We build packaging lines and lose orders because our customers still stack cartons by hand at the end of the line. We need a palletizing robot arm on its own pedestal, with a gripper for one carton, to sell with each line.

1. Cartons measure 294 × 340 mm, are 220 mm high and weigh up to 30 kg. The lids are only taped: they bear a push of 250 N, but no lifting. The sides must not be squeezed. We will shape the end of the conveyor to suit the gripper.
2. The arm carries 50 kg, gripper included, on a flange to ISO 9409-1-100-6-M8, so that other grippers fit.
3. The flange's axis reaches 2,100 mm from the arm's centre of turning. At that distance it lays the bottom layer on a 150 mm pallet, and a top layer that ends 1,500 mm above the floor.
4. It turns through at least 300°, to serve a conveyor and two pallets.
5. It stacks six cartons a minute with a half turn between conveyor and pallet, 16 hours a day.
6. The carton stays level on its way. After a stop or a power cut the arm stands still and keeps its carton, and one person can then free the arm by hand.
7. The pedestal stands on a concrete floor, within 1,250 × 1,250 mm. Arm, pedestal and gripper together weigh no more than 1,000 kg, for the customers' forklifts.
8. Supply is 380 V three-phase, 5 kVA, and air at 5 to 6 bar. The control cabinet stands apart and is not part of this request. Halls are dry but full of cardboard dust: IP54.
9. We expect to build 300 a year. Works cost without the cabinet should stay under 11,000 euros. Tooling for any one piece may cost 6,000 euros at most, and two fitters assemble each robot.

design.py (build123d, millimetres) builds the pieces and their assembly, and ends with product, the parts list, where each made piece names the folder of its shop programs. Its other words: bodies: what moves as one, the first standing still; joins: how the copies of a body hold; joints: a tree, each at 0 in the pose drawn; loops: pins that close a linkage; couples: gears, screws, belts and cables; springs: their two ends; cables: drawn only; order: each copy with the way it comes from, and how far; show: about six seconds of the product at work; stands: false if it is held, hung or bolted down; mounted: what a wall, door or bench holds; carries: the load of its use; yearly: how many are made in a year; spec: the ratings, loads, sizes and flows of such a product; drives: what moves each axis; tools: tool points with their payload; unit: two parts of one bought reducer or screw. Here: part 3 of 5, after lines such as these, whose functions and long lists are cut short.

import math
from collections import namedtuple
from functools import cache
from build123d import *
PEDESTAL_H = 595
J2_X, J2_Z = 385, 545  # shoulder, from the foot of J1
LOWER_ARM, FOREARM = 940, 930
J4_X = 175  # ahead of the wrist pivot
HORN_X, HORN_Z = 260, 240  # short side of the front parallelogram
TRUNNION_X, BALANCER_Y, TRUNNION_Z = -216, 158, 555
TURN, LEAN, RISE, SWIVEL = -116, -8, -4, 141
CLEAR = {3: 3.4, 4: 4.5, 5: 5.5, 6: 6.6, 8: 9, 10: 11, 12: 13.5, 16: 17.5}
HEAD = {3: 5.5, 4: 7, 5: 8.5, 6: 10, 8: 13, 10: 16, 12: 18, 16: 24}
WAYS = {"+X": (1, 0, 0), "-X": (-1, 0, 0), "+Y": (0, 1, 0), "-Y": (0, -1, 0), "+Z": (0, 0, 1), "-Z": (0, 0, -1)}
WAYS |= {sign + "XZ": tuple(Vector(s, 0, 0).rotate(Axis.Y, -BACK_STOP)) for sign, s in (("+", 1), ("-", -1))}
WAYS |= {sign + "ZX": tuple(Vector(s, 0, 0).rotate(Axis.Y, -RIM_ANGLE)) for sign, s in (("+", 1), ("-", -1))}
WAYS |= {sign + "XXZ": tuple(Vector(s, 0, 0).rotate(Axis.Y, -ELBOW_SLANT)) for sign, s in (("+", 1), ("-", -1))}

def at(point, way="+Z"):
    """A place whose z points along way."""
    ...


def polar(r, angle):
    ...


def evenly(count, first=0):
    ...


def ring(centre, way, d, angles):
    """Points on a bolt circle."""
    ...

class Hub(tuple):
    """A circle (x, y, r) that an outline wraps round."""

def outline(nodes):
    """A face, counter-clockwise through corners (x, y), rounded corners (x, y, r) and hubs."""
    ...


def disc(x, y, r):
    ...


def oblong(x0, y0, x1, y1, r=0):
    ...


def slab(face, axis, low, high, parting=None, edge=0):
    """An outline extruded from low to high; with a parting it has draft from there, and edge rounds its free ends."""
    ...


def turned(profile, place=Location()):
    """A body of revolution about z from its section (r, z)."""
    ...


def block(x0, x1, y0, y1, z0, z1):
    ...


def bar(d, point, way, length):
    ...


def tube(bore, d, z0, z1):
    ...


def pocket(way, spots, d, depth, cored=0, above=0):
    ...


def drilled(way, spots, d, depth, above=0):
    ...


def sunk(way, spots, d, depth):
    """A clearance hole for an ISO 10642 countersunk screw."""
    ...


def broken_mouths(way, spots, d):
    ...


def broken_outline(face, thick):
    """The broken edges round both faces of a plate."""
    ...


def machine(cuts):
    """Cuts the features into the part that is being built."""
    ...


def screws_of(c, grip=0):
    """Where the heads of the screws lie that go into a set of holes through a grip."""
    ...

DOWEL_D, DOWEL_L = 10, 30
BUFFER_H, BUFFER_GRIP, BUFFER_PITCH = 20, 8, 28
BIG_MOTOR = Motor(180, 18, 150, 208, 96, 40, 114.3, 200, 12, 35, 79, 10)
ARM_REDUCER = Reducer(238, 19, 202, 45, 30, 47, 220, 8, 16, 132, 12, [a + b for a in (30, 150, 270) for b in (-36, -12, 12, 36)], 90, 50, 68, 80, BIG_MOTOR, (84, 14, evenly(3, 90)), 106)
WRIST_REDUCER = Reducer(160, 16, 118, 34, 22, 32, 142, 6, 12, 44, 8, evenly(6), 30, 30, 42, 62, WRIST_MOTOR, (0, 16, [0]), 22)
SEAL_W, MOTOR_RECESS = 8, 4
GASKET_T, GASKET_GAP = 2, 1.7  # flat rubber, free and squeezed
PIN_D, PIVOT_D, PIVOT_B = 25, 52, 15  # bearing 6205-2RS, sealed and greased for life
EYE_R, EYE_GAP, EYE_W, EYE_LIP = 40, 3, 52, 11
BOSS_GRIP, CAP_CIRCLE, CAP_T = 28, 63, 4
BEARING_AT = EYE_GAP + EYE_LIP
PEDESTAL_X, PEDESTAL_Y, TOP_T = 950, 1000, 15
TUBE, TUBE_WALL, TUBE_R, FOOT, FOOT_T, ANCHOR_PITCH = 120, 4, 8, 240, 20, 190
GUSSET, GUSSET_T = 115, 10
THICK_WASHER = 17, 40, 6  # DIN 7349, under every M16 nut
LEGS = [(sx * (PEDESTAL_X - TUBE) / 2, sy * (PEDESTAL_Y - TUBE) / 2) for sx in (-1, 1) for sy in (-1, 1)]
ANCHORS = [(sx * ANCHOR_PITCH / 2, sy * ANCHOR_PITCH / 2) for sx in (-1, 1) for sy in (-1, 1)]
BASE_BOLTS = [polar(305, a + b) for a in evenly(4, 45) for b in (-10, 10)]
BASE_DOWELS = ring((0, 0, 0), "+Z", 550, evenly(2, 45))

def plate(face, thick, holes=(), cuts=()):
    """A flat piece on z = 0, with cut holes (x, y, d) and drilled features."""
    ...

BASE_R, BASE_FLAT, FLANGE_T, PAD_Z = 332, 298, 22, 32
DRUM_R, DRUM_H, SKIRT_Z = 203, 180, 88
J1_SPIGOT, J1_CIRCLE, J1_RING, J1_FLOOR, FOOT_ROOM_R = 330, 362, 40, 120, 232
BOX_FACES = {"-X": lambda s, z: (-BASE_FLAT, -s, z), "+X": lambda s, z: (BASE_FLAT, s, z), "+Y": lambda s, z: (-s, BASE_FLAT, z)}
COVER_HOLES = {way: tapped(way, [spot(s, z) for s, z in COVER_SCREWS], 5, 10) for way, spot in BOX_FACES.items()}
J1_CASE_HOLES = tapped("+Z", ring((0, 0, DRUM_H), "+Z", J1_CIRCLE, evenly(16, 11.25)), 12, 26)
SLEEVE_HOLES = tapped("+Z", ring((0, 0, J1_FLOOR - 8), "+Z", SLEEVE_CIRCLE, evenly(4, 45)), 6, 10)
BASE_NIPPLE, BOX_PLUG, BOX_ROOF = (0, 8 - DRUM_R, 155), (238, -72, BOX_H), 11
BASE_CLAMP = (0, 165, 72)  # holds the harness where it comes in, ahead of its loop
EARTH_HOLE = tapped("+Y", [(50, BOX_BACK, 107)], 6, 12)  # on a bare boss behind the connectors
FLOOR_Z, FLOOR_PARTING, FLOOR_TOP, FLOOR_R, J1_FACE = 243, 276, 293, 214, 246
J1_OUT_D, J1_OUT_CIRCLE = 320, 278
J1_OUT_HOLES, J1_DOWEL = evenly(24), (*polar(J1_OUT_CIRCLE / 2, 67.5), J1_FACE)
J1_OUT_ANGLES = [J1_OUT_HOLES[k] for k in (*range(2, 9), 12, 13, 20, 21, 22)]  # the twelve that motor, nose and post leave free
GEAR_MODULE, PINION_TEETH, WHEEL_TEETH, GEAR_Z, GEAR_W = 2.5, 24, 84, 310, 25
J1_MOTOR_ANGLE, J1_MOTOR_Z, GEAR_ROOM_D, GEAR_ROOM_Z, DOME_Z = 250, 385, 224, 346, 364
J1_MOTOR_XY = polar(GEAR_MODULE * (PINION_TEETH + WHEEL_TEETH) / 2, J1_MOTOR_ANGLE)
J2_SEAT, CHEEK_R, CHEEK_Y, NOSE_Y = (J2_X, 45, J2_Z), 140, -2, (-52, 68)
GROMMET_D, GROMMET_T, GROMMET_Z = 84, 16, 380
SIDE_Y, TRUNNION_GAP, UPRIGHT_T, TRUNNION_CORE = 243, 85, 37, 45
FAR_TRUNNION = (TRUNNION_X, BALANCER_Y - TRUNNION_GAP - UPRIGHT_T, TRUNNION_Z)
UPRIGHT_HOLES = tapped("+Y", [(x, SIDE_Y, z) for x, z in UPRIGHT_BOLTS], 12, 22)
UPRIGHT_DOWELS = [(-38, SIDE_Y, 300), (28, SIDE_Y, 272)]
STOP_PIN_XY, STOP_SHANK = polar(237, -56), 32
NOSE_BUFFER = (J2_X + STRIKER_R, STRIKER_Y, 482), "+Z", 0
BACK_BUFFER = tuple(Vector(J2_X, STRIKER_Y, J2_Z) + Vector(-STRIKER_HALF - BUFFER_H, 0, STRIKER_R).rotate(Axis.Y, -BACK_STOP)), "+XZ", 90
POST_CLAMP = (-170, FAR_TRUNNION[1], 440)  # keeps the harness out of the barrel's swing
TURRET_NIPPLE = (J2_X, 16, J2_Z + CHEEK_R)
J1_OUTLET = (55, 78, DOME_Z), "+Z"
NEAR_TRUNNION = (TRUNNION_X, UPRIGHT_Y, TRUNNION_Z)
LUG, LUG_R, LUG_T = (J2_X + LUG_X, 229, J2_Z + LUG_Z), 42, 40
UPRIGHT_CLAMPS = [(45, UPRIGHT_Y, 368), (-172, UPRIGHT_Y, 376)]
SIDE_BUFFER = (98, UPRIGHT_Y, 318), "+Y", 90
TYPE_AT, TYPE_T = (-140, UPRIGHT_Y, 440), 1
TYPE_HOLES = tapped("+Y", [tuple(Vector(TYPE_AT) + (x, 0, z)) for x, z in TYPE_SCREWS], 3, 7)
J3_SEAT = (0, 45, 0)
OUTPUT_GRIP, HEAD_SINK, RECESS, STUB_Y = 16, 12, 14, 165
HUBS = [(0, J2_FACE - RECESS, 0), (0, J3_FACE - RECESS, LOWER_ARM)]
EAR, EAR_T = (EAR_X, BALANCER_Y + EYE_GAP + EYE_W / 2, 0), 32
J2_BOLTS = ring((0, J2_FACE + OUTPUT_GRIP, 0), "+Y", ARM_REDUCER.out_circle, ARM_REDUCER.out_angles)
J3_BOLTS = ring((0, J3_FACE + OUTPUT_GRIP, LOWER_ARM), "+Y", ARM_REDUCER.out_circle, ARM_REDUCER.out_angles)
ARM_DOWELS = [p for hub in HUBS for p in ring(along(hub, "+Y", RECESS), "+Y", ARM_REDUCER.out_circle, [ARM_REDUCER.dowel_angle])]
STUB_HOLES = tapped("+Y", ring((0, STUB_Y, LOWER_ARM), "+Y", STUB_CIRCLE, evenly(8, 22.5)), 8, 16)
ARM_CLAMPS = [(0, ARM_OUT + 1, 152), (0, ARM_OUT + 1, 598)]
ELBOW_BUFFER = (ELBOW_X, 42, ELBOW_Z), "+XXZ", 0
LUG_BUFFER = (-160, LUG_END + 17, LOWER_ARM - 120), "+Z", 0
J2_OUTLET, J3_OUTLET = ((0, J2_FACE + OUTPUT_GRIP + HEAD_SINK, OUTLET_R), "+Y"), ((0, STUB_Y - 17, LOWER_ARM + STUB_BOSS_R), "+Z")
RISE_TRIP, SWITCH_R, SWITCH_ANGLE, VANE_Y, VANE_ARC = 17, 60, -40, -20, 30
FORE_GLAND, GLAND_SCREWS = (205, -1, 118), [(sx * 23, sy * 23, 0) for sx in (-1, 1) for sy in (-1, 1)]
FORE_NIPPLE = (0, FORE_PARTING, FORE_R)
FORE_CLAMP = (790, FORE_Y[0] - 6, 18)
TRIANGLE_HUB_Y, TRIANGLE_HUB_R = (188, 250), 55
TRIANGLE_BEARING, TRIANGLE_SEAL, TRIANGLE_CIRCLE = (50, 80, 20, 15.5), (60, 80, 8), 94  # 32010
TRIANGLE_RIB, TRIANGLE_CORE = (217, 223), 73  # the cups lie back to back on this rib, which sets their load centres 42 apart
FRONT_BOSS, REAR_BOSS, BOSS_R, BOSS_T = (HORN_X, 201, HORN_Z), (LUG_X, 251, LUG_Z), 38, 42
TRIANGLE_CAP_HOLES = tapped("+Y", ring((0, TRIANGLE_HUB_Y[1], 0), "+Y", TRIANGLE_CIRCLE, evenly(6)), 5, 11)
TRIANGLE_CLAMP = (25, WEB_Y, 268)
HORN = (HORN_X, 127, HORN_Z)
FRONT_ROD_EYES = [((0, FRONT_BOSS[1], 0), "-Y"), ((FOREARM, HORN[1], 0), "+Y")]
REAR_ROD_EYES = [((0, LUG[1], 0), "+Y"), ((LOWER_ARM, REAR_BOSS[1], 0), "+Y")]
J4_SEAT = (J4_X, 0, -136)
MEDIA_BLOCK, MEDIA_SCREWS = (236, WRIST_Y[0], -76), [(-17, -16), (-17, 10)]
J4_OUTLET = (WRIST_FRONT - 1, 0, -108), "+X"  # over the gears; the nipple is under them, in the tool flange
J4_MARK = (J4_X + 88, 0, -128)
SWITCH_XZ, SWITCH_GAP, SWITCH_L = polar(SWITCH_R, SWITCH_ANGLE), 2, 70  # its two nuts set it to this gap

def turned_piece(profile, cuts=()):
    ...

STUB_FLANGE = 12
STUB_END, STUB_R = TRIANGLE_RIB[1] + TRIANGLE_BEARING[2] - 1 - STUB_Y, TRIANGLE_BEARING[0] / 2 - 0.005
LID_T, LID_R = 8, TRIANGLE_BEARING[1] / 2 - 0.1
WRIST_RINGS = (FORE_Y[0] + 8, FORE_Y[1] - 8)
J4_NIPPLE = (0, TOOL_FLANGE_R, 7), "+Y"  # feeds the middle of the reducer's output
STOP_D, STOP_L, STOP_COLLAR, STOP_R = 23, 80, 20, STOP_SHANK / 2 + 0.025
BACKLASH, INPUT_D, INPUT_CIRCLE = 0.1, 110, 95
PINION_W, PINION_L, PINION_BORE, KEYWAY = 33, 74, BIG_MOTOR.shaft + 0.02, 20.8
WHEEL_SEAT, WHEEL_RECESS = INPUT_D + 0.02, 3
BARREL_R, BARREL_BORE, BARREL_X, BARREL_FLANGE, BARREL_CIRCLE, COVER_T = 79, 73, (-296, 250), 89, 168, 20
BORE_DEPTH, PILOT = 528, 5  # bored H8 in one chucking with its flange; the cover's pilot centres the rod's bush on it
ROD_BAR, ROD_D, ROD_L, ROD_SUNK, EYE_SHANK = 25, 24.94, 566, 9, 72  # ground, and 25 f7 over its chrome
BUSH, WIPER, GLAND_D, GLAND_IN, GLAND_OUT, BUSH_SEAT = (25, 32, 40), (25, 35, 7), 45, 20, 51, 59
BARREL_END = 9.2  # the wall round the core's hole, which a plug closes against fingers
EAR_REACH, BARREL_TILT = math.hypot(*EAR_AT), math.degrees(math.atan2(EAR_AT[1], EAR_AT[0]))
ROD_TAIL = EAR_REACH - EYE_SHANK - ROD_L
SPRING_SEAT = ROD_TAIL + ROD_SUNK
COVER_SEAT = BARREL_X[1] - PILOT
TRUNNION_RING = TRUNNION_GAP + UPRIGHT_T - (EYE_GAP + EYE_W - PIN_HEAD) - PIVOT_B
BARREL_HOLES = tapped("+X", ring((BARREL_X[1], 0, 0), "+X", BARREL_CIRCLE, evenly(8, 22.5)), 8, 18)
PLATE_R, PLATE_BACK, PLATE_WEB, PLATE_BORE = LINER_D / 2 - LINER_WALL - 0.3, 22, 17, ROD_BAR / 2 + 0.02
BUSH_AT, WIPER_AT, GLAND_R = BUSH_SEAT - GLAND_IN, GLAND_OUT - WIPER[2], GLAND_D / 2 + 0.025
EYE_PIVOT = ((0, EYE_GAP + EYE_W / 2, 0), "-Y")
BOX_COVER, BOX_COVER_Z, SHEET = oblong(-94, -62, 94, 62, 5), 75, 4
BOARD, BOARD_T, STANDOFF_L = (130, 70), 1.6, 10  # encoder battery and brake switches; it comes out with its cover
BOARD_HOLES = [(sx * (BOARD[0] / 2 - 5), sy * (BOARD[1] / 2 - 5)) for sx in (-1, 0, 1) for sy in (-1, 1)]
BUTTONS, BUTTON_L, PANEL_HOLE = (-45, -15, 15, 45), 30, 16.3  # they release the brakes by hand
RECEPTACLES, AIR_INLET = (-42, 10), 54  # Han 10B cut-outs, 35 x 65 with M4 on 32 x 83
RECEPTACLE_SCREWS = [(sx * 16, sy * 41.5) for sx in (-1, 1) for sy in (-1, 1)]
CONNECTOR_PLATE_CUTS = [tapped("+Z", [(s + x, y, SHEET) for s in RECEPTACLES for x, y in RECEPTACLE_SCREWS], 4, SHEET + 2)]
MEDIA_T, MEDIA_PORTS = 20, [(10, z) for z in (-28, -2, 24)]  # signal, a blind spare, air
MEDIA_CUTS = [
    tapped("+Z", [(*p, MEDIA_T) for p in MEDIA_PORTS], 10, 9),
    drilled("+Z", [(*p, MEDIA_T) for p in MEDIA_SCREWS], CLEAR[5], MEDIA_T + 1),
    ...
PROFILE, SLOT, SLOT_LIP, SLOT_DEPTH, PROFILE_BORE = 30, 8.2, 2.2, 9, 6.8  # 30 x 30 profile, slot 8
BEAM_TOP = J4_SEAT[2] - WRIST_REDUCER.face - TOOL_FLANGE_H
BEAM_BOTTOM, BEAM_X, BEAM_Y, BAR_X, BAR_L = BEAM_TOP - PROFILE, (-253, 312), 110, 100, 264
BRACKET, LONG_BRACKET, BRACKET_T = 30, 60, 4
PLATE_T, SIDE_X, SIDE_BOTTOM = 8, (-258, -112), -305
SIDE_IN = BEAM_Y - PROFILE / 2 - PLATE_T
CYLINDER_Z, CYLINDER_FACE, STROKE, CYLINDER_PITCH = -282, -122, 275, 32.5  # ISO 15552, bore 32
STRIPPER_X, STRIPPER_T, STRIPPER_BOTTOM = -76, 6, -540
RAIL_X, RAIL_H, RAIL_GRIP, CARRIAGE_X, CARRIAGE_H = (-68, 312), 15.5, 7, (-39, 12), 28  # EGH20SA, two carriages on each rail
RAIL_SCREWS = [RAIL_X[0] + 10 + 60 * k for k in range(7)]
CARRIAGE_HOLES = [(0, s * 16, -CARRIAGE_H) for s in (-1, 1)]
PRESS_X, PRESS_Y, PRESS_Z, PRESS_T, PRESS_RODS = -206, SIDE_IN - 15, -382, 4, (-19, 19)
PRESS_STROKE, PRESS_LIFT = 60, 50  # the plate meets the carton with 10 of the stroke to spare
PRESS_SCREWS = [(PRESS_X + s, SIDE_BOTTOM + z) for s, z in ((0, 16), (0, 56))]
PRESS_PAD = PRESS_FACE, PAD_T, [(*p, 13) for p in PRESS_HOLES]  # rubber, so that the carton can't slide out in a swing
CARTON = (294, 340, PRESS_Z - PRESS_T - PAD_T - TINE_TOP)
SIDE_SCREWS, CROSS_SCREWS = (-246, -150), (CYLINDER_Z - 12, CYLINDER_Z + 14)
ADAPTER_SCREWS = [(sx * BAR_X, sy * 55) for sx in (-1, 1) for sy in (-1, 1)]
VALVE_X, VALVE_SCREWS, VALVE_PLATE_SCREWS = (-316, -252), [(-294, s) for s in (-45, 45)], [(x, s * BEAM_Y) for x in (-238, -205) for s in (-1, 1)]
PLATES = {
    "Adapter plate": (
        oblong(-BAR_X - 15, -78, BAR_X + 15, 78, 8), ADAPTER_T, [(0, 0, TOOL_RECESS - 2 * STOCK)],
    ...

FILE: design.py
def stripper_edges():
    face, thick, holes, _ = PLATES["Stripper plate"]
    sizes = sorted({d for _, _, d in holes})
    return broken_outline(face, thick) + [broken_mouths(way, [(x, y, z) for x, y, d in holes if d == size], size) for way, z in (("-Z", 0), ("+Z", thick)) for size in sizes]


def make_stripper_plate():
    with BuildPart() as part:
        add(plate(*PLATES["Stripper plate"]))
        machine(stripper_edges())
    return part.part


def make_carriage_plate():
    return plate(*PLATES["Carriage plate"])


def make_fork_plate():
    return plate(*PLATES["Fork plate"])


def make_fork_gusset():
    return plate(*PLATES["Fork gusset"])


def make_tine():
    return plate(*PLATES["Tine"])


def make_tine_bar():
    return plate(*PLATES["Tine bar"])


def make_hold_down_pad():
    return plate(*PRESS_PAD)


def make_hold_down_plate():
    return plate(*PLATES["Hold-down plate"])


def make_valve_plate():
    return plate(*PLATES["Valve plate"])


# ---------------------------------------------------------------- bought: fasteners, bearings, seals
def hexagon(flats):
    return outline([polar(flats / math.sqrt(3), a) for a in evenly(6)])


def composed(solids, less=(), cuts=()):
    with BuildPart() as part:
        add(list(solids))
        for hollow in less:
            add(hollow, mode=Mode.SUBTRACT)
        machine(cuts)
    return part.part


@cache
def make_screw(standard, d, length):
    r, tip = d / 2, [(0, -length), (d / 2 - 0.4, -length), (d / 2, 0.4 - length)]
    head, top, key = {
        "ISO4762": ([(r, 0), (HEAD[d] / 2, 0), (HEAD[d] / 2, 0.9 * d), (HEAD[d] / 2 - 0.1 * d, d)], d, 0.8 * d),
        "ISO10642": ([(r, -0.62 * d), (1.12 * d, 0)], 0, 0.6 * d),
        "ISO7380": ([(r, 0), (0.875 * d, 0), (0.875 * d, 0.1 * d), (0.42 * d, 0.55 * d)], 0.55 * d, 0.62 * d),
    }[standard]
    return composed([turned([*tip, *head, (0, top)])], [slab(hexagon(key), "Z", top - 0.4 * d, top + 1)])


def make_nut(d, flats, height):
    return composed([slab(hexagon(flats), "Z", 0, height)], [bar(d, (0, 0, 0), "+Z", height)])


def make_ring(bore, d, width):
    return turned_piece(tube(bore, d, 0, width))


def make_dowel(d, length):
    return turned_piece([(0, 0), (d / 2 - 0.8, 0), (d / 2, 0.8), (d / 2, length - 0.8), (d / 2 - 0.8, length), (0, length)])


def make_stud(d, length):
    return turned_piece([(0, -length), (d / 2, -length), (d / 2, 0), (0, 0)])


def make_inner_ring(bore, d, width):
    return make_ring(bore, bore + 0.32 * (d - bore), width)


def make_outer_ring(bore, d, width):
    inner, land = bore / 2 + 0.16 * (d - bore) + 0.03, d / 2 - 0.16 * (d - bore)
    return turned_piece([(land, 0), (d / 2, 0), (d / 2, width), (land, width), (land, width - 0.3), (inner, width - 0.3), (inner, 0.3), (land, 0.3)])


def raceway(bore, d, width, cup):
    """Radii of a tapered bearing's outer raceway, 16 degrees, at the cup's wide and its narrow mouth."""
    return d / 2 - 2, d / 2 - 2 - cup * math.tan(math.radians(16))


def make_cone(bore, d, width, cup):
    """With its rollers. Its back face lies on z = 0, and the cup's on z = width."""
    wide, narrow = (r - 0.02 for r in raceway(bore, d, width, cup))
    rib = bore / 2 + 0.2 * (d - bore)
    return turned_piece([(bore / 2, 0), (rib, 0), (rib, 1), (wide, width - cup), (narrow, width), (bore / 2, width)])


def make_cup(bore, d, width, cup):
    wide, narrow = raceway(bore, d, width, cup)
    return turned_piece([(wide, width - cup), (d / 2, width - cup), (d / 2, width), (narrow, width)])


def make_lip_seal(bore, d, width, lip=0.1):
    i, o = bore / 2, d / 2
    return turned_piece([(i + 1, 0), (o, 0), (o, width), (o - 1.5, width), (o - 1.5, 1.5), (i + 2.5, 1.5), (i + 2, width - 2), (i - lip, width - 2), (i - lip, width - 3)])


def make_o_ring(bore, cord):
    with BuildPart() as part:
        Torus((bore + cord) / 2, cord / 2)
    return part.part


def make_nipple():
    return composed([bar(6, (0, 0, -5.5), "+Z", 5.5), slab(hexagon(7), "Z", 0, 3), turned([(0, 3), (2.4, 3), (2.4, 6), (3.2, 7.5), (2, 10), (0, 10)])])


def make_air_fitting():
    return composed([bar(10, (0, 0, 0), "-Z", 7), slab(hexagon(14), "Z", 0, 9), bar(13, (0, 0, 9), "+Z", 14)], [bar(5, (0, 0, 9), "-Z", 16), bar(8.1, (0, 0, 8), "+Z", 15)])


UNION_IN = 26


def make_bulkhead_union():
    """It has a push-in socket at each end."""
    body = [bar(16, (0, 0, 0), "-Z", UNION_IN - 4), bar(13, (0, 0, -UNION_IN), "+Z", UNION_IN + 16), slab(hexagon(19), "Z", 0, 5)]
    return composed(body, [bar(6, (0, 0, -UNION_IN), "+Z", 42), bar(8.1, (0, 0, -UNION_IN), "+Z", 18), bar(8.1, (0, 0, 16), "-Z", 18)])


def make_release_button():
    """Its key lies sunk in a guard ring."""
    return turned_piece([(0, -BUTTON_L), (7, -BUTTON_L), (7, -16), (8, -16), (8, 0), (11, 0), (11, 5), (10, 6), (8, 6), (8, 3), (0, 3)])


def make_signal_socket():
    return composed([bar(10, (0, 0, -7), "+Z", 7), slab(hexagon(16), "Z", 0, 6), turned([(0, 6), (8, 6), (8, 28), (5, 40), (0, 40)])])


def make_limit_switch():
    """Its origin is the sensing face, and its lead leaves along z."""
    return turned_piece([(0, 0), (5.2, 0), (5.2, 2), (6, 2), (6, SWITCH_L - 4), (4, SWITCH_L), (0, SWITCH_L)])


CLIP_GRIP, CONDUIT, BUNDLE = 7, 35, 47
CLIP_AT, CLAMP_AT = (CLIP_GRIP + 1.5 + d / 2 for d in (CONDUIT, BUNDLE))
# The leads through J1: where each lies in the turret's grommet, and its diameter.
LANES = {"trunk": (3, 14, 23), "air": (-17, 18, 8), "J1 power": (-10, -14, 13), "J2 power": (10, -14, 13), "J1 encoder": (-23, 0, 7), "J2 encoder": (23, -1, 7)}


def make_buffer():
    spots = ring((0, 0, BUFFER_H), "+Z", BUFFER_PITCH, evenly(2))
    return composed([slab(oblong(-25, -16, 25, 16, 3), "Z", 0, BUFFER_H)], cuts=[pocket("+Z", spots, 11, BUFFER_H - BUFFER_GRIP), drilled("+Z", spots, CLEAR[6], BUFFER_H)])


def make_conduit_clip(d, height):
    """The conduit runs along x."""
    body = outline([(-16, 0), (16, 0), Hub((0, height, d / 2 + 6.5))])
    return composed([slab(body, "X", -11, 11)], [bar(d + 1, (-11, 0, height), "+X", 22), bar(18.2, (0, 0, CLIP_GRIP), "+Z", 2 * height)], [sunk("+Z", [(0, 0, CLIP_GRIP)], 8, CLIP_GRIP)])


def make_grommet():
    return plate(disc(0, 0, GROMMET_D / 2 + 0.04), GROMMET_T, LANES.values())  # tight in its seat

def make_conduit_gland():
    neck = turned([(0, -14), (21.4, -14), (21.9, -13.5), (21.9, 4), (26, 4), (26, 8), (22, 16), (0, 16)])
    return composed([neck, slab(oblong(-28, -28, 28, 28, 5), "Z", 0, 4)], [bar(36, (0, 0, -14), "+Z", 30), [bar(CLEAR[4], p, "+Z", 4) for p in GLAND_SCREWS]])


def make_blind_plug(wall, d, height):
    """For a hole of 40: its barb snaps in behind the wall."""
    barb = [(18, -wall - 4), (19.4, -wall - 4), (20.8, -wall - 0.6), (20.8, -wall - 0.2), (20, -wall - 0.2)]
    return turned_piece([(0, 0), (18, 0), *barb, (20, 0), (d / 2, 0), (d / 2, 0.6 * height), (d / 2 - 0.6 * height, height), (0, height)])


def make_standoff():
    """Self-clinching, and closed at its head."""
    return composed([bar(4.26, (0, 0, 0), "+Z", STANDOFF_L)], [bar(3, (0, 0, STANDOFF_L), "-Z", 6.5)])


def make_earth_lug():
    return composed([bar(11, (0, 0, 0), "+Z", 1), block(-14, 0, -2.5, 2.5, 0, 1), bar(5, (-12, 0, 2.5), "-X", 9)], [bar(6.4, (0, 0, 0), "+Z", 1)])


def make_outlet_plug():
    return composed([make_stud(6, 6)], [slab(hexagon(3), "Z", -2.4, 1)])


def make_receptacle():
    """A bulkhead housing with its keyed insert and the hood plugged in."""
    body = [slab(oblong(-21.5, -46.5, 21.5, 46.5, 4), "Z", 0, 4), slab(oblong(-20, -36.5, 20, 36.5, 6), "Z", 4, 72), slab(oblong(-17, -32, 17, 32, 2), "Z", -14, 0), bar(26, (0, 0, 72), "+Z", 20)]
    return composed(body, cuts=[drilled("+Z", [(*p, 4) for p in RECEPTACLE_SCREWS], CLEAR[4], 5)])


def make_bush():
    """Pressing it in closes its bore to 25 H7."""
    return make_ring(BUSH[0] + 0.06, BUSH[1] + 0.06, BUSH[2])


# ---------------------------------------------------------------- bought: servo motors, with the origin on the flange and the shaft along z
def motor_rooms(m):
    """Radius and ends of the rooms for rotor, brake and encoder."""
    return (0.29 * m.body, -0.66 * m.length, -m.thick - 6), (0.38 * m.body, -0.94 * m.length, -0.72 * m.length), (0.38 * m.cap, -m.length - m.cap_length + 5, -m.length)


def motor_plugs(m):
    """Where the power lead and the encoder lead leave."""
    return (m.body / 2 + 76, 0, -0.56 * m.length + 36), (m.cap / 2 + 30, 0, -m.length - m.cap_length / 2)


def make_motor_case(m):
    h, f, notch = m.body / 2, m.flange / 2, m.circle / 2 / math.sqrt(2) - HEAD[m.screw] / 2 - 2
    side = [(h, -notch, 2), (h, -9, 1), (h - 2, -8), (h - 2, 8), (h, 9, 1), (h, notch, 2), (notch, notch, 4)]
    section = outline([(*tuple(Vector(p[:2]).rotate(Axis.Z, a))[:2], *p[2:]) for a in evenly(4) for p in side])
    seam = oblong(-f - 1, -f - 1, f + 1, f + 1).cut(section.scale(1 - 1 / h)).face()
    power, signal = motor_plugs(m)
    box = power[2] - 36
    with BuildPart() as part:
        add(slab(oblong(-f, -f, f, f, 0.2 * f), "Z", -m.thick, 0))
        add(bar(m.spigot - 0.03, (0, 0, 0), "+Z", 3))
        add(slab(section, "Z", -m.length, -m.thick))
        add([slab(seam, "Z", -share * m.length - 1, -share * m.length) for share in (0.69, 0.95)], mode=Mode.SUBTRACT)
        add([bar(9, p, "-Z", 4) for p in ring((0, 0, -m.length), "+Z", 2.5 * notch, evenly(4, 45)) if m is BIG_MOTOR] + [bar(6, p, "-Z", 2) for p in ring((0, 0, -m.length - m.cap_length), "+Z", m.cap - 22, evenly(4, 45))])
        add(turned([(0, -m.length - m.cap_length), (m.cap / 2, -m.length - m.cap_length, 6), (m.cap / 2, -m.length), (0, -m.length)]))
        add(slab(oblong(-20, box - 20, 20, box + 20, 4), "X", h - 4, h + 24))
        add([bar(24, (h + 24, 0, box), "+X", 64), bar(21, (power[0], 0, box), "+Z", 36), bar(18, (m.cap / 2 - 4, 0, signal[2]), "+X", 34)])
        for r, z0, z1 in motor_rooms(m):
            add(bar(2 * r, (0, 0, z0), "+Z", z1 - z0), mode=Mode.SUBTRACT)
        add(bar(m.shaft + 7.06, (0, 0, -m.thick - 7), "+Z", m.thick + 11), mode=Mode.SUBTRACT)
        add(bar(0.6 * m.shaft + 0.06, (0, 0, -m.length - 1), "+Z", m.length / 2), mode=Mode.SUBTRACT)
        add([bar(CLEAR[m.screw], p, "-Z", m.thick) for p in ring((0, 0, 0), "+Z", m.circle, evenly(4, 45))], mode=Mode.SUBTRACT)
    return part.part


def shaft_screw(m):
    return 10 if m is BIG_MOTOR else 5


def make_motor_rotor(m):
    (r, z0, z1), _, (_, tail, _) = motor_rooms(m)
    s, t = m.shaft / 2, 0.3 * m.shaft
    body = turned([(0, tail + 6), (t, tail + 6), (t, z0 + 0.05), (r - 0.6, z0 + 0.05), (r - 0.6, z1 - 0.05), (s + 3.5, z1 - 0.05), (s + 3.5, 6), (s, 6), (s, m.reach - 1), (s - 1, m.reach), (0, m.reach)])
    key = block(s - 2, s + 0.3 * m.key, 0.01 - m.key / 2, m.key / 2 - 0.01, 12, m.reach - 4)
    return composed([body, key], [bar(shaft_screw(m), (0, 0, m.reach), "-Z", 26 if m is BIG_MOTOR else 15)])


def make_motor_brake(m):
    r, z0, z1 = motor_rooms(m)[1]
    return turned_piece(tube(0.6 * m.shaft + 0.2, 2 * r, z0, z1 - 3))


def make_motor_encoder(m):
    r, z0, z1 = motor_rooms(m)[2]
    return turned_piece(tube(0.6 * m.shaft + 0.2, 1.6 * r, z0 + 8, z1))


# ---------------------------------------------------------------- bought: cycloidal reducers
GROOVE = 2.3  # for a cord of 3


def face_groove(bore, z):
    return turned(tube(bore - 1, bore + 7, z - GROOVE, z))


def main_bearing(r):
    """Bore, outside and the two places of a reducer's angular-contact bearings."""
    return 0.75 * r.spigot, 0.87 * r.spigot, 0.09 * r.spigot, (4 - r.rear, r.nose - 3 - 0.09 * r.spigot)


def make_reducer_case(r):
    bore, d, w, (z0, z1) = main_bearing(r)
    s = r.spigot / 2 - 0.05
    section = [(d / 2, -r.rear), (s - 3, -r.rear), (s - 3, -18), (s, -16), (s, -8), (s - GROOVE, -8), (s - GROOVE, -4), (s, -4), (s, 0), (r.d / 2, 0), (r.d / 2, r.flange), (s, r.flange), (s, r.nose), (d / 2, r.nose), (d / 2, z1), (bore / 2 + 1, z1), (bore / 2 + 1, z0 + w), (d / 2, z0 + w)]
    return composed([turned(section)], [[bar(CLEAR[r.screw], p, "+Z", r.flange) for p in ring((0, 0, 0), "+Z", r.circle, evenly(r.count, 180 / r.count))]])


def make_reducer_bearing(r):
    bore, d, w, _ = main_bearing(r)
    return make_ring(bore + 0.04, d, w)


def output_holes(r):
    return ring((0, 0, r.face), "+Z", r.out_circle, r.out_angles)


def make_reducer_output(r):
    bore, d, w, (z0, z1) = main_bearing(r)
    i, o, lip = r.sleeve / 2 + 0.5, r.spigot / 2 - 2.05, d / 2 - 0.05
    section = [(i, -r.rear), (lip, -r.rear), (lip, z0 - 0.03), (bore / 2, z0 - 0.03), (bore / 2, z1 + w + 0.03), (lip, z1 + w + 0.03), (lip, r.nose + 0.3), (o, r.nose + 0.3), (o, r.face - 0.5), (o - 0.5, r.face), (0, r.face), (0, input_nose(r) + 12), (i, input_nose(r) + 12)]
    dowel = bar(r.out_screw - 2, (*polar(r.out_circle / 2, r.dowel_angle), r.face), "-Z", 16)
    port_circle, port, angles = r.ports
    ports = [bar(port, p, "-Z", r.face + r.rear) for p in ring((0, 0, r.face), "+Z", port_circle, angles)]
    return composed([turned(section)], [dowel, ports, face_groove(r.face_ring, r.face), [bar(r.out_screw, p, "-Z", 1.75 * r.out_screw + 2) for p in output_holes(r)]])


def input_nose(r):
    return r.motor.reach - r.motor_at + 27


def make_input_gear(r):
    """The reducer's input pinion, bored and keyed for the motor's shaft; its teeth are the reducer's."""
    m, nose = r.motor, input_nose(r) - (0 if r is ARM_REDUCER else 2)
    z0, z1, s = 6 - r.motor_at, m.reach - r.motor_at + 1, CLEAR[shaft_screw(m)] / 2
    section = [(m.shaft / 2 + 0.01, z0), (r.sleeve / 2, z0), (r.sleeve / 2, z1 + 5), (r.sleeve / 2 - 1, z1 + 6), (0.3 * r.sleeve, z1 + 6), (0.3 * r.sleeve, nose), (s, nose), (s, z1), (m.shaft / 2 + 0.01, z1)]
    return composed([turned(section)], [block(0, m.shaft / 2 + 0.33 * m.key, -m.key / 2, m.key / 2, z0, z1)])


# J1's reducer is hollow. Its origin is the base's top, and its case the scalloped ring.
J1_CASE_R, J1_CASE_H, J1_CASE_GRIP, J1_TAIL = 192, 59, 33, -52
J1_BEARING, J1_BEARING_AT = (266, 304, 22), (-46, 20)
FACE_RING = 233  # the O-ring under the turret
J1_TOP, J1_INPUT_TOP = J1_FACE - DRUM_H, GEAR_Z + WHEEL_RECESS - DRUM_H


def make_j1_case():
    (bore, d, w), (z0, z1), s = J1_BEARING, J1_BEARING_AT, J1_SPIGOT / 2 - 0.1
    section = [(d / 2, J1_TAIL), (s - 3, J1_TAIL), (s - 3, -18), (s, -16), (s, -8), (s - GROOVE, -8), (s - GROOVE, -4), (s, -4), (s, 0), (J1_CASE_R, 0), (J1_CASE_R, J1_CASE_H - 8), (J1_CASE_R - 5, J1_CASE_H - 8), (J1_CASE_R - 5, J1_CASE_H), (d / 2, J1_CASE_H), (d / 2, z1), (bore / 2 + 1, z1), (bore / 2 + 1, z0 + w), (d / 2, z0 + w)]
    scallop = slab(outline([Hub((J1_CIRCLE / 2, 0, 12)), (210, -24), (210, 24)]), "Z", J1_CASE_GRIP, J1_CASE_H)
    holes = [bar(CLEAR[12], (x, y, 0), "+Z", J1_CASE_H) for x, y, _ in J1_CASE_HOLES.spots]
    return composed([turned(section)], [[Rot(0, 0, a) * scallop for a in evenly(16, 11.25)], holes])


def make_j1_output():
    (bore, d, w), (z0, z1), i, o = J1_BEARING, J1_BEARING_AT, INPUT_D / 2 + 0.04, J1_OUT_D / 2 - 0.1
    section = [(i, J1_TAIL + 4), (i + 6, J1_TAIL + 4), (i + 6, J1_TAIL), (d / 2 - 0.05, J1_TAIL), (d / 2 - 0.05, z0 - 0.03), (bore / 2, z0 - 0.03), (bore / 2, z1 + w + 0.03), (d / 2 - 0.05, z1 + w + 0.03), (d / 2 - 0.05, J1_CASE_H + 0.3), (o, J1_CASE_H + 0.3), (o, J1_TOP - 0.5), (o - 0.5, J1_TOP), (i, J1_TOP)]
    return composed([turned(section)], [face_groove(FACE_RING, J1_TOP), bar(DOWEL_D, (*J1_DOWEL[:2], J1_TOP), "-Z", 16), [bar(12, p, "-Z", 21) for p in ring((0, 0, J1_TOP), "+Z", J1_OUT_CIRCLE, J1_OUT_HOLES)]])


def make_j1_input():
    r = INPUT_D / 2
    section = [(40, J1_TAIL), (r + 5, J1_TAIL), (r + 5, J1_TAIL + 3.95), (r, J1_TAIL + 3.95), (r, J1_TOP + 0.05), (r + 5, J1_TOP + 0.05), (r + 5, J1_TOP + 5), (r, J1_TOP + 5), (r, J1_INPUT_TOP), (40, J1_INPUT_TOP)]
    return composed([turned(section)], [[bar(6, p, "-Z", 15) for p in ring((0, 0, J1_INPUT_TOP), "+Z", INPUT_CIRCLE, evenly(8))]])


# ---------------------------------------------------------------- bought: the gripper's parts
def make_slot_nut(d):
    """Its origin is the profile's face, and the slot runs along x."""
    section = outline([(-7.5, -SLOT_LIP), (-7.5, -4.5), (-4.5, -7.4), (4.5, -7.4), (7.5, -4.5), (7.5, -SLOT_LIP), (4, -SLOT_LIP), (4, -0.6), (-4, -0.6), (-4, -SLOT_LIP)])
    return composed([slab(section, "X", -7, 7)], [bar(d, (0, 0, 0), "-Z", 8)])


def make_corner_bracket(leg):
    """Its legs lie along x and z."""
    side = outline([(0, 0), (leg, 0), (leg, BRACKET_T), (BRACKET_T, leg), (0, leg)])
    holes = [bar(CLEAR[6], (leg / 2, 0, 0), "+Z", BRACKET_T), bar(CLEAR[6], (0, 0, leg / 2), "+X", BRACKET_T)]
    return composed([slab(side, "Y", -14, 14)], [block(BRACKET_T, leg, -11, 11, BRACKET_T, leg), holes])


def make_end_cap():
    return composed([slab(oblong(-PROFILE / 2, -PROFILE / 2, PROFILE / 2, PROFILE / 2, 2), "Z", 0, 3), bar(PROFILE_BORE + 0.08, (0, 0, 0), "-Z", 8)])


def make_rail():
    """Its origin is the beam's underside."""
    spots = [(x, 0, -RAIL_H) for x in RAIL_SCREWS]
    grooves = [block(*RAIL_X, s * 10 - 2, s * 10 + 2, -11, -7) for s in (-1, 1)]
    return composed([block(*RAIL_X, -10, 10, -RAIL_H, 0)], grooves, [pocket("-Z", spots, 9.5, RAIL_H - RAIL_GRIP), drilled("-Z", spots, 6, RAIL_H)])


def make_carriage():
    way = block(-30, 30, -10.03, 10.03, -RAIL_H - 0.03, 0).cut(*[block(-30, 30, s * 10.03 - 2, s * 10.03 + 2, -10.97, -7.03) for s in (-1, 1)])
    return composed([block(-14.5, 14.5, -21, 21, -CARRIAGE_H, -6), block(-25, 25, -20, 20, 1 - CARRIAGE_H, -6)], [way, [bar(5, p, "+Z", 7) for p in CARRIAGE_HOLES]])


CYLINDER_L, CYLINDER_CAP, JOINT_L = 94 + STROKE, 26, 30
CYLINDER_HOLES = ring((0, 0, 0), "+X", CYLINDER_PITCH * math.sqrt(2), evenly(4, 45))
ROD_END, ROD_THREAD, FINE = 26, 22, 1.25  # WH, A and the pitch of KK M10 in ISO 15552


def make_cylinder_barrel():
    """Its origin is the front face, and the rod points along x."""
    barrel = outline([(s * 19, t * 19, 6) for s, t in ((-1, -1), (1, -1), (1, 1), (-1, 1))])
    return composed([slab(barrel, "X", CYLINDER_CAP - CYLINDER_L, -CYLINDER_CAP)], [bar(32, (0, 0, 0), "-X", CYLINDER_L)])


def make_cylinder_caps(front):
    x0 = -CYLINDER_CAP if front else -CYLINDER_L
    body = [slab(oblong(-22.5, -22.5, 22.5, 22.5, 4), "X", x0, x0 + CYLINDER_CAP), bar(9, (x0 + 13, 0, 22), "+Z", 22), bar(10, (x0 + 13, 0, 32), "+X" if not front else "-X", 20)]
    if not front:
        return composed(body)
    return composed([*body, bar(30, (0, 0, 0), "+X", 18)], [bar(12.06, (18, 0, 0), "-X", 50), [bar(6, p, "-X", 16) for p in CYLINDER_HOLES]])


def make_cylinder_rod():
    tail = CYLINDER_CAP - CYLINDER_L
    return turned([(0, tail), (15.96, tail), (15.96, -CYLINDER_CAP - STROKE), (6, -CYLINDER_CAP - STROKE), (6, ROD_END), (5, ROD_END), (5, ROD_END + ROD_THREAD), (0, ROD_END + ROD_THREAD)])


def make_floating_joint():
    return composed([slab(hexagon(17), "Z", 0, 10), bar(24, (0, 0, 10), "+Z", JOINT_L - 10), bar(10, (0, 0, JOINT_L), "+Z", 24)], [bar(10, (0, 0, 0), "+Z", 17)])


def make_reed_switch():
    return composed([block(-14, 14, -3, 3, -6, 0)])


PRESS_BODY, PRESS_HEAD, PISTON = 97, 12, 14
PRESS_BORE, PRESS_ROD = 20, 10  # four pistons at 0.15 MPa press with 190 N, which a taped lid bears
PRESS_DROP = SIDE_BOTTOM - PRESS_Z


def make_press_body():
    """A twin-rod cylinder; its origin is the middle of its lower face."""
    bores = [turned([(0, -1), (PRESS_ROD / 2 + 0.03, -1), (PRESS_ROD / 2 + 0.03, PISTON), (PRESS_BORE / 2, PISTON), (PRESS_BORE / 2, PISTON + PRESS_STROKE + PISTON), (0, PISTON + PRESS_STROKE + PISTON)], Pos(x, 0, 0)) for x in PRESS_RODS]
    holes = [bar(5, (0, -15, z - SIDE_BOTTOM), "+Y", 30) for _, z in PRESS_SCREWS]
    return composed([slab(oblong(-34, -15, 34, 15, 2), "Z", 0, PRESS_BODY)], [bores, holes])


def make_press_rods():
    z, rod, piston = PISTON + PRESS_STROKE - PRESS_LIFT, PRESS_ROD / 2, PRESS_BORE / 2 - 0.04
    rods = [turned([(0, PRESS_HEAD - PRESS_DROP), (rod, PRESS_HEAD - PRESS_DROP), (rod, z), (piston, z), (piston, z + PISTON), (0, z + PISTON)], Pos(x, 0, 0)) for x in PRESS_RODS]
    return composed([block(-36, 36, -14, 14, -PRESS_DROP, PRESS_HEAD - PRESS_DROP), *rods], [[bar(5, (x, 0, -PRESS_DROP), "+Z", PRESS_HEAD) for x in (-30, 30)]])


def make_valve_block():
    """A manifold with two 5/3 valves, the hold-down's regulator and the pressure switch; it stands on z = 0, in the gripper's x and y."""
    body = [block(-330, -258, -52, 52, 0, 6), block(-330, -258, -36, 36, 6, 26), block(-258, -232, -12, 12, 2, 24), *[block(*VALVE_X, s * 17 - 11, s * 17 + 11, 26, 58) for s in (-1, 1)]]
    ports = [bar(12, (x, s * 17, 58), "+Z", 14) for x in (-305, -280) for s in (-1, 1)]
    return composed([*body, *ports, bar(16, (-330, 0, 15), "-X", 10)], cuts=[drilled("+Z", [(*p, 6) for p in VALVE_SCREWS], CLEAR[4], 7)])


COIL_Z = 42


def make_valve_coil():
    """With its plug; its axis is x."""
    return composed([block(0, 34, -11, 11, -14, 14), block(6, 34, -10, 10, 14, 42)])


JUNCTION_X, JUNCTION_SCREWS = 227, (-68, 68)


LEAD_Y, LEAD_D, LEAD_AT, LEAD_SCREW = 104, 14, 9, 18  # two clips on the cross bars keep the leads outside the wrist's neck


def make_lead_clip():
    """Its origin is the screw's, and the leads run along x."""
    loop = outline([(LEAD_SCREW - LEAD_AT, 0), (LEAD_SCREW + LEAD_AT, 0), Hub((LEAD_SCREW, LEAD_AT, LEAD_AT))])
    return composed([slab(loop, "X", -6, 6), block(-6, 6, -7, LEAD_SCREW, 0, BRACKET_T)], [bar(LEAD_D, (-6, LEAD_SCREW, LEAD_AT), "+X", 12), bar(CLEAR[6], (0, 0, 0), "+Z", BRACKET_T)])


def make_junction_box():
    body = [slab(oblong(-58, -32, 58, 32, 6), "Z", 0, 52), block(-77, 77, -12, 12, 0, BRACKET_T)]
    return composed(body, cuts=[drilled("+Z", [(x, 0, BRACKET_T) for x in JUNCTION_SCREWS], CLEAR[6], 5)])


def make_carton():
    return composed([block(-CARTON[0], 0, -CARTON[1] / 2, CARTON[1] / 2, 0, CARTON[2])])


# ---------------------------------------------------------------- where the bodies stand
BASE = Pos(0, 0, PEDESTAL_H)
TURRET = BASE * Rot(0, 0, TURN)
LOWER = TURRET * Pos(J2_X, 0, J2_Z) * Rot(0, LEAN, 0)
ELBOW = LOWER * Pos(0, 0, LOWER_ARM) * Rot(0, -LEAN, 0)
FORE = ELBOW * Rot(0, -RISE, 0)
WRIST = FORE * Pos(FOREARM, 0, 0) * Rot(0, RISE, 0)
GRIPPER = WRIST * Pos(J4_X, 0, 0) * Rot(0, 0, SWIVEL)
BARREL = TURRET * Pos(TRUNNION_X, BALANCER_Y, TRUNNION_Z) * Rot(0, -BARREL_TILT, 0)
FRAMES = {
    "frame": BASE, "turret": TURRET, "lower arm": LOWER, "forearm": FORE, "triangle": ELBOW, "wrist": WRIST,
    "rear rod": TURRET * Pos(LUG[0], 0, LUG[2]) * Rot(0, LEAN - 90, 0), "front rod": ELBOW * Pos(HORN_X, 0, HORN_Z) * Rot(0, -RISE, 0),
    "barrel": BARREL, "spring rod": BARREL, "gripper": GRIPPER, "fork": GRIPPER, "hold-down": GRIPPER,
    "J1 input": TURRET, "J1 rotor": TURRET, "J2 rotor": TURRET, "J3 rotor": FORE, "J4 rotor": WRIST,
}


def on(body, *places):
    return [(body, FRAMES[body] * place) for place in places or [Location()]]


def up(t):
    return Pos(0, 0, t)


def around(place, d, angles, z=0):
    return [place * Pos(*polar(d / 2, a), z) for a in angles]


HERE, FLIP, FLOOR = Location(), Rot(180, 0, 0), up(-PEDESTAL_H)
BEAM_AT = -TOP_T - TUBE / 2
COVERS = {way: Plane(spot(0, BOX_COVER_Z), x_dir=Vector(spot(1, 0)) - Vector(spot(0, 0)), z_dir=WAYS[way]).location * up(GASKET_GAP) for way, spot in BOX_FACES.items()}
BOARD_AT = COVERS["-X"] * up(SHEET - STANDOFF_L) * FLIP
J1_AT, J2_AT, J3_AT, J4_AT = up(DRUM_H), at(J2_SEAT, "+Y"), at(J3_SEAT, "+Y"), at(J4_SEAT, "-Z")
J1_MOTOR = at((*J1_MOTOR_XY, J1_MOTOR_Z), "-Z") * Rot(0, 0, 90 - J1_MOTOR_ANGLE)
J2_MOTOR = J2_AT * up(-ARM_REDUCER.motor_at) * Rot(0, 0, 180)
J3_MOTOR = J3_AT * up(-ARM_REDUCER.motor_at)
J4_MOTOR = J4_AT * up(-WRIST_REDUCER.motor_at) * Rot(0, 0, 90)
J1_SHAFT = Pos(*J1_MOTOR_XY, J1_MOTOR_Z) * Rot(0, 0, J1_MOTOR_ANGLE + 180 + 180 / PINION_TEETH)
WHEEL_AT = up(GEAR_Z) * Rot(0, 0, J1_MOTOR_ANGLE)
PINION_AT = J1_SHAFT * up(-6 - PINION_L)
BIG_MOTORS = [("turret", J1_MOTOR), ("turret", J2_MOTOR), ("forearm", J3_MOTOR)]
ARM_REDUCERS = [("turret", J2_AT), ("forearm", J3_AT)]
TOOL_AT = at((0, 0, J4_SEAT[2] - WRIST_REDUCER.face), "-Z")
EYE_AT = Pos(EAR_REACH, 0, 0)
# Each pivot: the body of its boss and its place there, the body of its eye and its place there.
PIVOTS = [
    ("turret", at(LUG, "+Y"), "rear rod", at(*REAR_ROD_EYES[0])),
    ("triangle", at(REAR_BOSS, "+Y"), "rear rod", at(*REAR_ROD_EYES[1])),
    ("triangle", at(FRONT_BOSS, "-Y"), "front rod", at(*FRONT_ROD_EYES[0])),
    ("wrist", at(HORN, "+Y"), "front rod", at(*FRONT_ROD_EYES[1])),
    ("lower arm", at(EAR, "-Y"), "spring rod", EYE_AT * at(*EYE_PIVOT)),
]
TRUNNIONS = [at(FAR_TRUNNION, "-Y"), at(NEAR_TRUNNION, "+Y")]
CAPS = [(body, place * up(EYE_GAP + EYE_W)) for _, _, body, place in PIVOTS] + [("turret", place) for place in TRUNNIONS]
TRUNNION_RINGS = [place * up(TRUNNION_RING - TRUNNION_GAP - UPRIGHT_T) for place in TRUNNIONS]
AXLE = at((0, 0, 0), "+Y")
STUB_AT = at((0, STUB_Y, LOWER_ARM), "+Y")
TRIANGLE_BEARINGS = [up(TRIANGLE_RIB[0] - TRIANGLE_BEARING[2]), up(TRIANGLE_RIB[1] + TRIANGLE_BEARING[2]) * FLIP]
WRIST_BEARINGS = [up(WRIST_RINGS[0]), up(WRIST_RINGS[1]) * FLIP]
BARREL_AXIS = at((0, 0, 0), "+X")
OUTLETS = [("turret", at(*J1_OUTLET)), ("lower arm", at(*J2_OUTLET)), ("lower arm", at(*J3_OUTLET)), ("wrist", at(*J4_OUTLET))]
BUFFERS = [(body, at(spot, way) * Rot(0, 0, turn)) for body, (spot, way, turn) in (("turret", NOSE_BUFFER), ("turret", SIDE_BUFFER), ("turret", BACK_BUFFER), ("lower arm", ELBOW_BUFFER), ("lower arm", LUG_BUFFER))]
CLIPS = [
    *[("turret", at(p, "+Y")) for p in UPRIGHT_CLAMPS], *[("lower arm", at(p, "+Y") * Rot(0, 0, 90)) for p in ARM_CLAMPS],
    ("triangle", at(TRIANGLE_CLAMP) * Rot(0, 0, 90)), ("turret", at(POST_CLAMP, "-Y")), ("forearm", at(FORE_CLAMP, "-Y")),
]
CLAMP = "frame", at(BASE_CLAMP, "-Z") * Rot(0, 0, 90)
STOP_AT = at((*STOP_PIN_XY, FLOOR_Z), "-Z")
PANEL_FITTINGS = [COVERS["+X"] * Pos(s, 0, 0) for s in BUTTONS] + [COVERS["+Y"] * Pos(AIR_INLET, 0, 0)]
MEDIA_AT = at(MEDIA_BLOCK, "-Y")
MARK_AT = at(J4_MARK, "+X")
SWITCH_AT = at((SWITCH_XZ[0], VANE_Y - SWITCH_GAP, SWITCH_XZ[1]), "-Y")
SIDES = (-1, 1)
BEAMS = [at((BEAM_X[0], s * BEAM_Y, BEAM_TOP - PROFILE / 2), "+X") for s in SIDES]
BARS = [at((s * BAR_X, -BAR_L / 2, BEAM_TOP + PROFILE / 2), "+Y") for s in SIDES]
FRAME_BRACKETS = [Pos(b * BAR_X + t * PROFILE / 2, s * BEAM_Y, BEAM_TOP) * Rot(0, 0, 90 - 90 * t) for s in SIDES for b in SIDES for t in SIDES]
STRIPPER_BRACKETS = [Pos(STRIPPER_X, s * BEAM_Y, BEAM_BOTTOM) * Rot(0, 180, 0) for s in SIDES]
BRACKETS = [(b, BRACKET) for b in FRAME_BRACKETS] + [(b, LONG_BRACKET) for b in STRIPPER_BRACKETS]
BRACKET_FEET, BRACKET_BACKS = [b * Pos(leg / 2, 0, 0) for b, leg in BRACKETS], [b * at((0, 0, leg / 2), "+X") for b, leg in BRACKETS]
SIDE_SLOTS = [at((x, s * (SIDE_IN + PLATE_T), BEAM_TOP - PROFILE / 2), "+Y" if s < 0 else "-Y") for s in SIDES for x in SIDE_SCREWS]
ADAPTER_SLOTS = [at((*p, BEAM_TOP), "-Z") * Rot(0, 0, 90) for p in ADAPTER_SCREWS]
TOP_SLOTS = [Pos(*p, BEAM_TOP) for p in VALVE_PLATE_SCREWS + [(JUNCTION_X + x, BEAM_Y) for x in JUNCTION_SCREWS]]
LEAD_SLOTS = [Pos(s * BAR_X, LEAD_Y - LEAD_SCREW, BEAM_TOP + PROFILE) for s in SIDES]
RAIL_SLOTS = [at((x, s * BEAM_Y, BEAM_BOTTOM), "-Z") for s in SIDES for x in RAIL_SCREWS]
CARRIAGES = [Pos(x, s * BEAM_Y, BEAM_BOTTOM) for s in SIDES for x in CARRIAGE_X]
PRESSES = [Pos(PRESS_X, s * PRESS_Y, SIDE_BOTTOM) for s in SIDES]
CYLINDER_AT = Pos(CYLINDER_FACE, 0, CYLINDER_Z)
PRESS_SWITCHES = [(PRESS_X + 20, PRESS_Y - 15, SIDE_BOTTOM + z) for z in (22, 76)]
OUTSIDE = {-1: "-Y", 1: "+Y"}


def across(x):
    return at((x, 0, 0), "+X")


def lengthwise(y, thick):
    return at((0, y + thick / 2, 0), "-Y")


def each(pairs, *shifts):
    return [copy for body, place in pairs for copy in on(body, *[place * s for s in shifts or [HERE]])]


def circle(d, angles, z=0):
    return around(HERE, d, angles, z)


def case_screws(r):
    return circle(r.circle, evenly(r.count, 180 / r.count), r.flange)


def motor_screws(m):
    return [p * FLIP for p in circle(m.circle, evenly(4, 45), -m.thick)]


# Every copy: its body and its place.
COPIES = {
    "Foot plate": on("frame", *[FLOOR * Pos(*p) for p in LEGS]),
    "Leg": on("frame", *[FLOOR * Pos(*p, FOOT_T) * Rot(0, 0, 0 if p[0] < 0 else 180) for p in LEGS]),
    "Front beam": on("frame", *[at((TUBE - PEDESTAL_X / 2, s * LEGS[3][1], BEAM_AT), "+X") * Rot(0, 0, 90 + 90 * s) for s in SIDES]),
    "Side beam": on("frame", *[at((s * LEGS[3][0], TUBE - PEDESTAL_Y / 2, BEAM_AT), "+Y") * Rot(0, 0, 90 + 90 * s) for s in SIDES]),
    "Gusset": on("frame", *[Plane(Vector(x, y, -TOP_T - TUBE) + way * TUBE / 2, x_dir=way, z_dir=way.cross(Vector(0, 0, -1))).location * up(-GUSSET_T / 2) for x, y in LEGS for way in (Vector(-x, 0).normalized(), Vector(0, -y).normalized())]),
    "Pedestal top": on("frame", up(-TOP_T)),
    "Anchor stud": on("frame", *[FLOOR * Pos(x + a, y + b, 52) for x, y in LEGS for a, b in ANCHORS]),
    "Anchor washer": on("frame", *[FLOOR * Pos(x + a, y + b, FOOT_T) for x, y in LEGS for a, b in ANCHORS]),
    "Anchor nut": on("frame", *[FLOOR * Pos(x + a, y + b, FOOT_T + THICK_WASHER[2]) for x, y in LEGS for a, b in ANCHORS]),
    "Base": on("frame"),
    "Base dowel": on("frame", *[Pos(p) * up(-DOWEL_L / 2) for p in BASE_DOWELS]),
    "Harness clamp": each([CLAMP]),
    "Base bolt": on("frame", *[Pos(*p, PAD_Z) for p in BASE_BOLTS]),
    "Base washer": on("frame", *[Pos(*p, -TOP_T) * FLIP for p in BASE_BOLTS]),
    "Base nut": on("frame", *[Pos(*p, -TOP_T - THICK_WASHER[2]) * FLIP for p in BASE_BOLTS]),
    "Cover gasket": on("frame", *[p * up(-GASKET_GAP) for p in COVERS.values()]),
    "Box cover": on("frame", COVERS["+X"]),
    "Board cover": on("frame", COVERS["-X"]),
    "Connector plate": on("frame", COVERS["+Y"]),
    "Cover screw": on("frame", *[p for holes in COVER_HOLES.values() for p in screws_of(holes, GASKET_GAP + SHEET)]),
    "Blind plug": on("frame", Pos(BOX_PLUG)),
    "Board standoff": on("frame", *[COVERS["-X"] * Pos(*p, SHEET) * FLIP for p in BOARD_HOLES]),
    "Service board": on("frame", BOARD_AT),
    "Board screw": on("frame", *[BOARD_AT * Pos(*p, BOARD_T) for p in BOARD_HOLES]),
    "Power receptacle": on("frame", COVERS["+Y"] * Pos(RECEPTACLES[0], 0, SHEET)),
    "Signal receptacle": on("frame", COVERS["+Y"] * Pos(RECEPTACLES[1], 0, SHEET)),
    "Earth lug": on("frame", *screws_of(EARTH_HOLE)),
    "Earth washer": on("frame", *screws_of(EARTH_HOLE, 1)),
    "Earth screw": on("frame", *screws_of(EARTH_HOLE, 1.7)),
    "Receptacle screw": on("frame", *[COVERS["+Y"] * p for p in screws_of(CONNECTOR_PLATE_CUTS[0], 4)]),
    "Release button": on("frame", *[p * up(SHEET) for p in PANEL_FITTINGS[:-1]]),

    "Air inlet": on("frame", PANEL_FITTINGS[-1] * up(SHEET)),
    "Inlet nut": on("frame", PANEL_FITTINGS[-1] * FLIP),
    "Button nut": on("frame", *[p * FLIP for p in PANEL_FITTINGS[:-1]]),
    "Air fitting": on("wrist", *[MEDIA_AT * Pos(*p, MEDIA_T) for p in MEDIA_PORTS[1:]], MEDIA_AT * screws_of(MEDIA_CUTS[3])[0]),
    "Grease nipple": on("frame", at(BASE_NIPPLE, "-Y")) + on("turret", at(TURRET_NIPPLE)) + on("forearm", at(FORE_NIPPLE)) + on("gripper", TOOL_AT * at(*J4_NIPPLE)),
    "Outlet plug": each(OUTLETS, up(-1)),
    "Sleeve gasket": on("frame", up(J1_FLOOR - 8)),
    "Cable sleeve": on("frame", up(J1_FLOOR - 8 + GASKET_GAP)),
    "Sleeve screw": on("frame", *screws_of(SLEEVE_HOLES, 8 + GASKET_GAP)),
    "J1 reducer case": on("frame", J1_AT),
    "J1 main bearing": on("frame", *[J1_AT * up(z) for z in J1_BEARING_AT]),
    "J1 reducer output": on("turret", J1_AT),
    "J1 reducer input": on("J1 input", J1_AT * Rot(0, 0, J1_MOTOR_ANGLE)),
    "J1 O-ring": on("frame", J1_AT * up(-6)),
    "J1 case screw": on("frame", *screws_of(J1_CASE_HOLES, J1_CASE_GRIP)),
    "Centre gear": on("J1 input", WHEEL_AT),
    "Gear screw": on("J1 input", *around(WHEEL_AT, INPUT_CIRCLE, evenly(8), 15)),
    "Turret O-ring": on("turret", up(J1_FACE - GROOVE / 2)),
    "Turret": on("turret"),
    "Sleeve seal": on("turret", up(GEAR_ROOM_Z + 10) * FLIP),
    "Stop pin": on("turret", STOP_AT),
    "Stop sleeve": on("turret", STOP_AT * up(STOP_L - 55)),
    "Turret dowel": on("turret", Pos(J1_DOWEL) * up(-DOWEL_L / 2)),
    "Harness grommet": on("turret", up(GROMMET_Z - GROMMET_T)),
    "Turret bolt": on("turret", *circle(J1_OUT_CIRCLE, J1_OUT_ANGLES, FLOOR_TOP - 2)),
    "Motor case": each(BIG_MOTORS),
    "Motor brake": each(BIG_MOTORS),
    "Motor encoder": each(BIG_MOTORS),
    "Motor rotor": on("J1 rotor", J1_SHAFT * FLIP) + on("J2 rotor", J2_MOTOR) + on("J3 rotor", J3_MOTOR),
    "Motor screw": each(BIG_MOTORS, *motor_screws(BIG_MOTOR)),
    "Pinion": on("J1 rotor", PINION_AT),
    "Arm reducer case": each(ARM_REDUCERS),
    "Arm main bearing": each(ARM_REDUCERS, *[up(z) for z in main_bearing(ARM_REDUCER)[3]]),
    "Arm reducer output": on("lower arm", at((0, J2_SEAT[1], 0), "+Y"), at((0, J3_SEAT[1], LOWER_ARM), "+Y")),
    "Arm input gear": on("J2 rotor", J2_AT * Rot(0, 0, 180)) + on("J3 rotor", J3_AT),
    "Input gear screw": each([("J2 rotor", J2_AT), ("J3 rotor", J3_AT)], up(input_nose(ARM_REDUCER))),
    "Arm O-ring": each(ARM_REDUCERS, up(-6)),
    "Hub O-ring": on("lower arm", *[at(p, "+Y") * up(RECESS - GROOVE / 2) for p in HUBS]),
    "Motor seal": each(ARM_REDUCERS, up(MOTOR_RECESS + 2 - ARM_REDUCER.motor_at)),
    "Arm case screw": each(ARM_REDUCERS, *case_screws(ARM_REDUCER)),
    "Arm bolt": on("lower arm", *[at(p, "+Y") for p in J2_BOLTS + J3_BOLTS]),
    "Arm dowel": on("lower arm", *[at(p, "+Y") * up(-DOWEL_L / 2) for p in ARM_DOWELS]),
    "Upright": on("turret"),
    "Upright dowel": on("turret", *[at(p, "+Y") * up(-DOWEL_L / 2) for p in UPRIGHT_DOWELS]),
    "Upright bolt": on("turret", *screws_of(UPRIGHT_HOLES, UPRIGHT_T - 13)),
    "Type plate": on("turret", at(TYPE_AT, "+Y")),
    "Type plate screw": on("turret", *screws_of(TYPE_HOLES, TYPE_T)),
    "Barrel": on("barrel"),
    "Balancer cover": on("barrel", across(COVER_SEAT)),
    "Rod gland": on("barrel", across(COVER_SEAT)),
    "Rod bush": on("barrel", across(COVER_SEAT + BUSH_AT) * FLIP),
    "Rod wiper": on("barrel", across(COVER_SEAT + WIPER_AT)),
    "Balancer screw": on("barrel", *screws_of(BARREL_HOLES, COVER_T - 0.1)),
    "Barrel liner": on("barrel", across(BARREL_X[1] - BORE_DEPTH)),
    "Balancer spring": on("barrel", across(SPRING_SEAT)),
    "Inner spring": on("barrel", across(SPRING_SEAT)),
    "Barrel plug": on("barrel", across(BARREL_X[0] + 10 - BARREL_END) * FLIP),
    "Balancer rod": on("spring rod", across(ROD_TAIL)),
    "Spring plate": on("spring rod", across(SPRING_SEAT)),
    "Spring guide": on("spring rod", across(SPRING_SEAT)),
    "Spring plate screw": on("spring rod", across(SPRING_SEAT - PLATE_WEB) * FLIP),
    "Eye stud": on("spring rod", across(EAR_REACH - EYE_SHANK + 22)),
    "Balancer eye": on("spring rod", EYE_AT),
    "Lower arm": on("lower arm"),
    "Forearm": on("forearm"),
    "Stub": on("lower arm", STUB_AT),
    "Stub screw": on("lower arm", *screws_of(STUB_HOLES, STUB_FLANGE)),
    "Triangle": on("triangle"),
    "Triangle seal": on("triangle", AXLE * up(TRIANGLE_HUB_Y[0])),
    "Triangle bearing cone": on("lower arm", *[up(LOWER_ARM) * AXLE * p for p in TRIANGLE_BEARINGS]),
    "Triangle bearing cup": on("triangle", *[AXLE * p for p in TRIANGLE_BEARINGS]),
    "Stub spacer": on("lower arm", STUB_AT * up(TRIANGLE_RIB[0] - STUB_Y)),
    "Stub washer": on("lower arm", STUB_AT * up(STUB_END + 1)),
    "Stub end screw": on("lower arm", STUB_AT * up(STUB_END + 10)),
    "Triangle cap": on("triangle", AXLE * up(TRIANGLE_HUB_Y[1])),
    "Triangle cap screw": on("triangle", *screws_of(TRIANGLE_CAP_HOLES, LID_T - 0.1)),
    "Rear rod": on("rear rod"),
    "Front rod": on("front rod"),
    "Pivot pin": each([p[:2] for p in PIVOTS]),
    "Pivot spacer": each([p[:2] for p in PIVOTS]),
    "Pivot inner ring": each([p[:2] for p in PIVOTS], up(BEARING_AT), up(BEARING_AT + PIVOT_B)) + [("barrel", TURRET * p) for p in TRUNNION_RINGS],
    "Pivot outer ring": each([p[2:] for p in PIVOTS], up(BEARING_AT), up(BEARING_AT + PIVOT_B)) + on("turret", *TRUNNION_RINGS),
    "Pivot washer": each([p[:2] for p in PIVOTS], up(-BOSS_GRIP) * FLIP) + on("J1 rotor", PINION_AT * FLIP),
